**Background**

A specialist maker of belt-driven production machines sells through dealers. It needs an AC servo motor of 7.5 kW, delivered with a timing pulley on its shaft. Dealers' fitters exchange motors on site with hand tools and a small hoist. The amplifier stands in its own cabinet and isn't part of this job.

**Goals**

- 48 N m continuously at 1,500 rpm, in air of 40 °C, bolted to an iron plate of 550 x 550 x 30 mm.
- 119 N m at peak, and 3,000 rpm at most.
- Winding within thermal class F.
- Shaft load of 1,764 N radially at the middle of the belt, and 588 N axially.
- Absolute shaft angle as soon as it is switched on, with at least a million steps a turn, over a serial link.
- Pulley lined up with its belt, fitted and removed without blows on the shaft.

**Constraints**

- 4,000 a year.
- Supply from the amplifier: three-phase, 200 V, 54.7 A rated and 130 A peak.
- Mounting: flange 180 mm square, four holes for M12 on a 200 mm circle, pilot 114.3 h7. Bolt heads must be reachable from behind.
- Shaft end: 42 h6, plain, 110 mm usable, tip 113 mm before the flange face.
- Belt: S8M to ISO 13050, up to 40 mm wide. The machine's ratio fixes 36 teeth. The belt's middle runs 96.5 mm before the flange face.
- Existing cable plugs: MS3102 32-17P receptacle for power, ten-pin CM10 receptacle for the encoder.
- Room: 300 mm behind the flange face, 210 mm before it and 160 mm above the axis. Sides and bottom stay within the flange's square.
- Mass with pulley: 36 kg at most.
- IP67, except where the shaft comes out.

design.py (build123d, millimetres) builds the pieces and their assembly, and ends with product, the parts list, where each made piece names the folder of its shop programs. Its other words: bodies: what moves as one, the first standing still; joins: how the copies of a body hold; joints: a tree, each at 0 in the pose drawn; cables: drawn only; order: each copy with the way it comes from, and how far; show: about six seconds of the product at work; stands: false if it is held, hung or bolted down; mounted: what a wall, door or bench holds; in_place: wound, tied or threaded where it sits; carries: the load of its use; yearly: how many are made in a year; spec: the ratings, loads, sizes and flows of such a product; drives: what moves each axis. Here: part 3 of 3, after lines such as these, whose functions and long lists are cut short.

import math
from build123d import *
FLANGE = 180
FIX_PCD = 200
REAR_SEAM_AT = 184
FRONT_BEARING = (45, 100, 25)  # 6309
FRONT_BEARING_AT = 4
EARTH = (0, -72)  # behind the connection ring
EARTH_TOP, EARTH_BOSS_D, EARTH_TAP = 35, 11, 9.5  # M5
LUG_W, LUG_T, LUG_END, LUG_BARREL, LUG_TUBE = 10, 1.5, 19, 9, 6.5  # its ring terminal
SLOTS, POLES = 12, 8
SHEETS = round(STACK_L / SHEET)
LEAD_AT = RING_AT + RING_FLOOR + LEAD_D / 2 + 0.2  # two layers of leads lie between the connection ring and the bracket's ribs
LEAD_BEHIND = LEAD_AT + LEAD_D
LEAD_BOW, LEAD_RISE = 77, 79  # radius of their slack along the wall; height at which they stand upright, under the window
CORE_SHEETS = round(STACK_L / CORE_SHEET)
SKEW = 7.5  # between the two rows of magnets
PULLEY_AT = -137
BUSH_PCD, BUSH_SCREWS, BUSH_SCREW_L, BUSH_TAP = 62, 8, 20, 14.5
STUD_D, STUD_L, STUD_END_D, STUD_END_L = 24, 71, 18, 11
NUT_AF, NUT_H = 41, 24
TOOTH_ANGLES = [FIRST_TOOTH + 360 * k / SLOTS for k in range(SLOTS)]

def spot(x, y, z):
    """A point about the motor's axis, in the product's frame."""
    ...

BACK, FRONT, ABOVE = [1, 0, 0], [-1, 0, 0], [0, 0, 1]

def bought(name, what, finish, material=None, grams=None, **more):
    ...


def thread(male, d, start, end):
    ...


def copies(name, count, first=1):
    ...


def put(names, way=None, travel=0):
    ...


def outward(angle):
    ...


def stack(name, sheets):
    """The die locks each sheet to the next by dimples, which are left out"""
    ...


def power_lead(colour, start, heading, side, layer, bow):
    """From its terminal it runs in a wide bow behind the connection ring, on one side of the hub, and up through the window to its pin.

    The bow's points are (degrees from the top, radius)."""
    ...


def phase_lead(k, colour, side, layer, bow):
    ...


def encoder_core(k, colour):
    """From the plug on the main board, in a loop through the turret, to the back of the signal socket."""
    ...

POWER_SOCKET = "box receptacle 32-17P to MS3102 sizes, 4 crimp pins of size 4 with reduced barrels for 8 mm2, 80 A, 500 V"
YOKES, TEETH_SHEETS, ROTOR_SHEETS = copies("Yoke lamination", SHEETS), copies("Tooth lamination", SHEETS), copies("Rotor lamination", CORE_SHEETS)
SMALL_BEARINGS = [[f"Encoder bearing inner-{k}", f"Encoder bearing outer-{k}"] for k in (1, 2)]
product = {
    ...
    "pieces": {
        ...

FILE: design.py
        **bought("Eye bolt", "eye bolt M8 x 13, eye 20, 80 kg, zinc-plated", "zinc steel", "forged steel C15E", 32, threads=thread(True, 8, -13, 0)),
        **bought("Earth terminal", "bare ring terminal 8 mm2, M5", "tin", "copper, tinned", 3),
        **bought("Phase terminal", "bare flag terminal 8 mm2, crimped, with a 6 mm solder tab", "tin", "copper, tinned", 3),
        **bought("Earth washer", "serrated lock washer M5, DIN 6798 A, 5.3 x 10 x 0.6", "zinc steel", "spring steel", 0.25),
        **bought("Earth screw", "ISO7045 M5x10", "zinc steel"),
        **bought("Box screw", "ISO4762 M4x10", "zinc steel"),
        **bought("Power socket", POWER_SOCKET, "#232324 paint", "aluminium alloy", 55),
        **bought("Power insert", POWER_SOCKET, "black plastic", "diallyl phthalate resin", 30),
        **bought("Power pin", POWER_SOCKET, "silver", "copper alloy, silver-plated", 9),
        **bought("Socket washer", "serrated lock washer M4, DIN 6798 A, 4.3 x 8 x 0.5", "nickel", "spring steel", 0.14),
        **bought("Socket screw", "ISO7045 M4x12", "nickel"),
        **bought("Encoder screw", "ISO7045 M3x10", "zinc steel"),
        **bought("Board screw", "ISO7045 M2.5x12", "zinc steel"),
        **bought("Code disc", "reflective code disc for iC-PZ2656, glass, 26 x 11.6 x 1, 256 lines and absolute track", "chrome", "glass", 1.1),
        **bought("Read head", "reflective absolute encoder chip iC-PZ2656, 22 bits a turn, own regulated LED, QFN32 5 x 5, 125 C", "black plastic", "silicon under glass", 0.06),
        **bought("Board header", "board connector Molex DuraClik 502352, 6 ways, keyed, 125 C", "white plastic", "polyamide with tinned contacts", 0.9),
        **bought("Lead plug", "crimp plug Molex DuraClik, 6 ways, keyed, 125 C", "white plastic", "PBT with tinned contacts", 0.6),
        **bought("Cover screw", "ISO4762 M4x40", "blackened steel"),
        **bought("Signal socket", "panel receptacle CM10-R10P, 10 pins, 3 A", "nickel", "zinc alloy with resin insert", 24),
        **bought("Signal screw", "ISO7045 M3x8", "nickel"),
        **bought("Bush screw", f"ISO4762 M6x{BUSH_SCREW_L}", "blackened steel"),
        **bought("Lock nut", "heavy hexagon nut M24, 41 across flats, zinc-plated", "zinc steel", "steel, class 8", 190, threads=thread(False, STUD_D, 0, NUT_H)),
    },
    "bodies": {
        "frame": ["Frame-1"],
        "rotor": ["Shaft-1", "Front bearing inner-1", "Rear bearing inner-1", "Circlip-1", *copies("Balance ring", 2), *ROTOR_SHEETS, *copies("Magnet", 2 * POLES), "Retaining band-1",
                  "Encoder coupling-1", "Encoder shaft-1", *copies("Encoder bearing inner", 2), "Encoder clip-1", "Code disc-1",
                  "Pulley-1", *copies("Pulley flange", 2), "Taper bush-1", *copies("Bush screw", BUSH_SCREWS), "Setting stud-1", "Lock nut-1"],
    },
    "joins": [
        # screws without a lock washer go in with threadlocker, which is not listed
        *[[sheet, "Frame-1", "press"] for sheet in YOKES],
        *[[sheet, ring, "press"] for sheet, ring in zip(TEETH_SHEETS, YOKES)],
        *[[sheet, "Shaft-1", "press"] for sheet in ROTOR_SHEETS],
        # the resin bonds the whole stator, and a bead of it the connection ring; only the pieces that nothing else holds are listed
        *[["Encapsulation-1", coil, "glue"] for coil in copies("Coil", SLOTS)],
        *[[f"{piece}-{k}", f"Bobbin-{k}", "glue"] for k in range(1, SLOTS + 1) for piece in ("Coil", "Bobbin cheek")],
        *[[bobbin, TEETH_SHEETS[SHEETS // 2], "glue"] for bobbin in copies("Bobbin", SLOTS)],
        *[[f"Phase barrier-{k}", f"Coil-{k}", "glue"] for k in range(1, SLOTS + 1)],
        *[["Connection ring-1", link, "glue"] for link in copies("Coil link", SLOTS - 3)],
        # each lap of flat wire is soldered
        *[[f"Coil link-{k}", f"Coil-{k + on}", "solder"] for k in range(1, SLOTS - 2) for on in (0, 3)],
        *[["Star bar-1", last, "solder"] for last in copies("Coil", 3, SLOTS - 2)],
        *[[f"Phase terminal-{k}", f"Coil-{k}", "solder"] for k in (1, 2, 3)],
        *[[magnet, ROTOR_SHEETS[CORE_SHEETS // 4 + k // POLES * CORE_SHEETS // 2], "glue"] for k, magnet in enumerate(copies("Magnet", 2 * POLES))],
        *[["Retaining band-1", magnet, "glue"] for magnet in copies("Magnet", 2 * POLES)],
        *[[ring, "Shaft-1", "press"] for ring in ("Front bearing inner-1", "Rear bearing inner-1", *copies("Balance ring", 2))],
        ["Balance ring-1", ROTOR_SHEETS[0], "glue"],
        ["Balance ring-2", ROTOR_SHEETS[-1], "glue"],
        ["Front liner-1", "Front bracket-1", "press"],
        ["Rear liner-1", "Rear bracket-1", "press"],
        *[[dowel, "Frame-1", "press"] for dowel in copies("Dowel", 2)],
        ["Rating label-1", "Frame-1", "glue"],
        *[[inner, "Encoder shaft-1", "press"] for inner, _ in SMALL_BEARINGS],
        *[[outer, "Encoder housing-1", "glue"] for _, outer in SMALL_BEARINGS],
        ["Code disc-1", "Encoder shaft-1", "glue"],
        *[[part, "Main board-1", "solder"] for part in ("Read head-1", "Board header-1")],
        ["Lead plug-1", "Board header-1", "press"],  # it also has a latch
        *[["Pulley-1", flange, "stake"] for flange in copies("Pulley flange", 2)],  # pressed on first
        ["Taper bush-1", "Shaft-1", "clamp"],  # the screws close the slit by drawing the cone into the pulley, not across the slit
    ],
    "joints": [{"name": "shaft", "type": "hinge", "on": "frame", "moves": "rotor", "at": spot(0, 0, FRONT_BEARING_AT + FRONT_BEARING[2] / 2), "axis": BACK}],
    # 12 slots, 8 poles, 44 turns a phase. With the magnets at 125 C: 48 N m at 50 A (54.7 A rated), and 120 N m at the 130 A peak (131 cold). 3000 rpm at most
    "drives": [{"joint": "shaft", "by": ["Coil-1", "Magnet-1"], "rated": 48, "peak": 119, "speed": 18000, "brake": False}],
    # Supply, all from the amplifier in its own cabinet:
    #   power, three-phase 200 V, 54.7 A rated and 130 A peak: pins A, B, C of the 80 A power socket, by 8 mm2 leads to the terminals on coils 1, 2, 3.
    #     Each phase runs on through three links to every third coil, and the star bar joins coils 10, 11 and 12.
    #   earth: pin D, by an 8 mm2 lead to its own screw in the rear bracket. Box and socket shell are bonded to the bracket by bare, clamped faces.
    #   encoder, 5 V and 0.15 A: signal socket, by five cores (5 V, 0 V, shield, RS-485 pair) to the main board.
    #     Its read head gives the absolute angle, and so the place of the poles, as soon as it is switched on.
    #   This version has no brake and no fan. The stop button acts on the amplifier, which blocks its power stage and shorts the phases.
    #   Fuses, and the trips for overcurrent, overload, overspeed and a hot encoder, are in that cabinet too.
    # The power leads come crimped at both ends. Drawn in toward the hub, their bows give 30 mm or more, to click the pins in with the socket lifted.
    "cables": [
        phase_lead(0, "red rubber", -1, LEAD_BEHIND, [(90, LEAD_BOW - 2), (60, LEAD_BOW)]),
        phase_lead(1, "white rubber", -1, LEAD_AT, [(120, LEAD_BOW), (90, LEAD_BOW), (60, LEAD_BOW)]),
        phase_lead(2, "blue rubber", 1, LEAD_AT, [(110, LEAD_BOW), (85, LEAD_BOW), (60, LEAD_BOW)]),
        power_lead("green rubber", (EARTH[0] + LUG_END, EARTH[1], REAR_SEAM_AT + EARTH_TOP - LUG_T + LUG_TUBE / 2), outward(0), 1, LEAD_BEHIND, [(angle, LEAD_BOW) for angle in (150, 120, 90, 60)]),
        *[encoder_core(k, colour) for k, colour in enumerate(("red rubber", "black rubber", "green rubber", "blue rubber", "white rubber"))],
    ],
    "order": [
        # stator
        stack("tooth laminations", TEETH_SHEETS),
        stack("yoke laminations", YOKES),
        *[{"group": f"pole {k}", "steps": [put(f"Bobbin-{k}"), put(f"Coil-{k}", outward(angle + 180), 25), put(f"Bobbin cheek-{k}", outward(angle + 180), 5)]} for k, angle in enumerate(TOOTH_ANGLES, 1)],
        {"group": "stator", "steps": [
            put("@tooth laminations"),
            *[put(f"@pole {k}", outward(angle), 28) for k, angle in enumerate(TOOTH_ANGLES, 1)],
            put("@yoke laminations", FRONT, 160),
            *[put(wire, BACK, 20) for wire in [*copies("Coil link", SLOTS - 3), "Star bar-1", *copies("Phase terminal", 3)]],
            *[put(barrier, FRONT, 170) for barrier in copies("Phase barrier", SLOTS)],
            put("Connection ring-1", BACK, 20),
        ]},
        # the front bearing is locked in its bracket on the bench; the rotor is pressed in against a sleeve on the inner ring
        {"group": "front end", "steps": [
            put("Front bracket-1"),
            put("Front liner-1", BACK, 30),
            put(["Front bearing inner-1", "Front bearing outer-1"], BACK, 30),
            put("Bearing retainer-1", BACK, 10),
            put(copies("Retainer screw", 4), BACK, 15),
        ]},
        stack("front half of the core", ROTOR_SHEETS[:CORE_SHEETS // 2]),
        stack("rear half of the core", ROTOR_SHEETS[CORE_SHEETS // 2:]),
        {"group": "rotor", "steps": [
            put("Shaft-1"),
            put("Balance ring-1", BACK, 190),
            put("@front half of the core", BACK, 180),  # both halves go on hot
            put("@rear half of the core", BACK, 110),
            put("Balance ring-2", BACK, 50),
            *[put(f"Magnet-{row * POLES + k + 1}", outward(side * SKEW / 2 + 360 * k / POLES), 12) for row, side in enumerate((1, -1)) for k in range(POLES)],
            {"put": ["Retaining band-1"], "in_place": "wound"},
            put(["Rear bearing inner-1", "Rear bearing outer-1"], BACK, 25),
            put("@front end", FRONT, 150),
            put("Circlip-1", FRONT, 120),
        ]},
        {"group": "rear end", "steps": [put("Rear bracket-1"), put("Rear liner-1", FRONT, 45), put("Earth terminal-1", FRONT, 40), put("Earth washer-1", FRONT, 40), put("Earth screw-1", FRONT, 45), put("Wave washer-1", FRONT, 45)]},
        {"group": "socket", "steps": [put(["Power socket-1", "Power insert-1", *copies("Power pin", 4)])]},
        # encoder
        {"group": "spindle", "steps": [put("Encoder shaft-1"), put(SMALL_BEARINGS[1], FRONT, 22), put("Encoder spring-1", FRONT, 15), put(SMALL_BEARINGS[0], FRONT, 15), put("Encoder clip-1", [0, -1, 0], 12)]},
        {"group": "main board", "steps": [put("Main board-1"), put("Board header-1", BACK, 5), put("Read head-1", FRONT, 5)]},
        {"group": "encoder", "steps": [
            put("Encoder housing-1"),
            put("@spindle", BACK, 20),
            put("Code disc-1", BACK, 15),
            put("Dust ring-1", BACK, 20),
            put("@main board", BACK, 10),
            put(copies("Board screw", 2), BACK, 20),
        ]},
        # the signal socket comes with its lead and plug, which pass through the port
        {"group": "cover", "steps": [put("Encoder cover-1"), put("Signal gasket-1", ABOVE, 5), put("Signal socket-1", ABOVE, 10), put(copies("Signal screw", 4), ABOVE, 25)]},
        {"group": "pulley set", "steps": [
            put("Pulley-1"),
            put("Pulley flange-1", FRONT, 25),
            put("Pulley flange-2", BACK, 25),
            put("Taper bush-1", BACK, 40),
            put(copies("Bush screw", BUSH_SCREWS), BACK, 25),
            put("Setting stud-1", FRONT, 30),
        ]},
        # the motor
        put("Frame-1"),
        put("@stator", BACK, 165),
        {"put": ["Encapsulation-1"], "in_place": "poured"},
        put(["Spigot seal-1", "Dowel-1"], FRONT, 15),
        put(["Spigot seal-2", "Dowel-2"], BACK, 35),
        put("@rotor", FRONT, 215),  # in a jig, against the pull of the magnets
        put(copies("Bolt washer", 4), FRONT, 15),
        put(copies("Bracket bolt", 4), FRONT, 60),
        put("@rear end", BACK, 50),  # the leads are long enough to pass through its window before it closes
        put(copies("Bolt washer", 4, 5), BACK, 40),
        put(copies("Bracket bolt", 4, 5), BACK, 85),
        put("Box gasket-1", ABOVE, 10),
        put("Connector box-1", ABOVE, 10),
        put(copies("Box screw", 4), ABOVE, 40),
        put("Socket gasket-1", ABOVE, 5),
        put("@socket", ABOVE, 20),
        put(copies("Socket washer", 4), ABOVE, 25),
        put(copies("Socket screw", 4), ABOVE, 35),
        put("Encoder coupling-1", BACK, 20),
        put("@encoder", BACK, 20),  # its spindle is turned by the stem until the housing sits down on the posts
        put(copies("Encoder screw", 3), BACK, 25),
        put("Cover gasket-1", BACK, 35),
        put("Lead plug-1", ABOVE, 10),
        put("@cover", BACK, 35),
        put(copies("Cover screw", 4), BACK, 45),
        put("Rating label-1", ABOVE, 5),
        put(copies("Eye bolt", 2), ABOVE, 15),
        put("@pulley set", FRONT, 75),
        put("Lock nut-1", FRONT, 50),
    ],
    "show": [{"move": {"shaft": 90}, "seconds": 0.6}, {"move": {"shaft": 180}, "seconds": 0.6}, {"move": {"shaft": 0}, "seconds": 0.8},
             {"move": {"shaft": 1080}, "seconds": 2.2}, {"move": {"shaft": 0}, "seconds": 2.2}],
    "stands": False,
    "mounted": ["Front bracket-1"],
    "carries": [{"on": ["Pulley-1"], "newtons": 1764}],  # the belt's pull
    "spec": {
        "size": [None, FLANGE, 234],
        "grams": 32500,  # 29.5 kg of motor; the 3 kg of the pulley set are an estimate
        "volts": 200,
        "watts": 7500,
        "ip": 67,  # except where the shaft comes out
        "mates": [["Front bracket-1", f"PCD {FIX_PCD}"]],
        "loads": [{"joint": "shaft", "newton_metres": 119}, {"on": "Pulley-1", "newtons": 588, "way": BACK, "at": spot(0, 0, PULLEY_AT)}],
    },
}
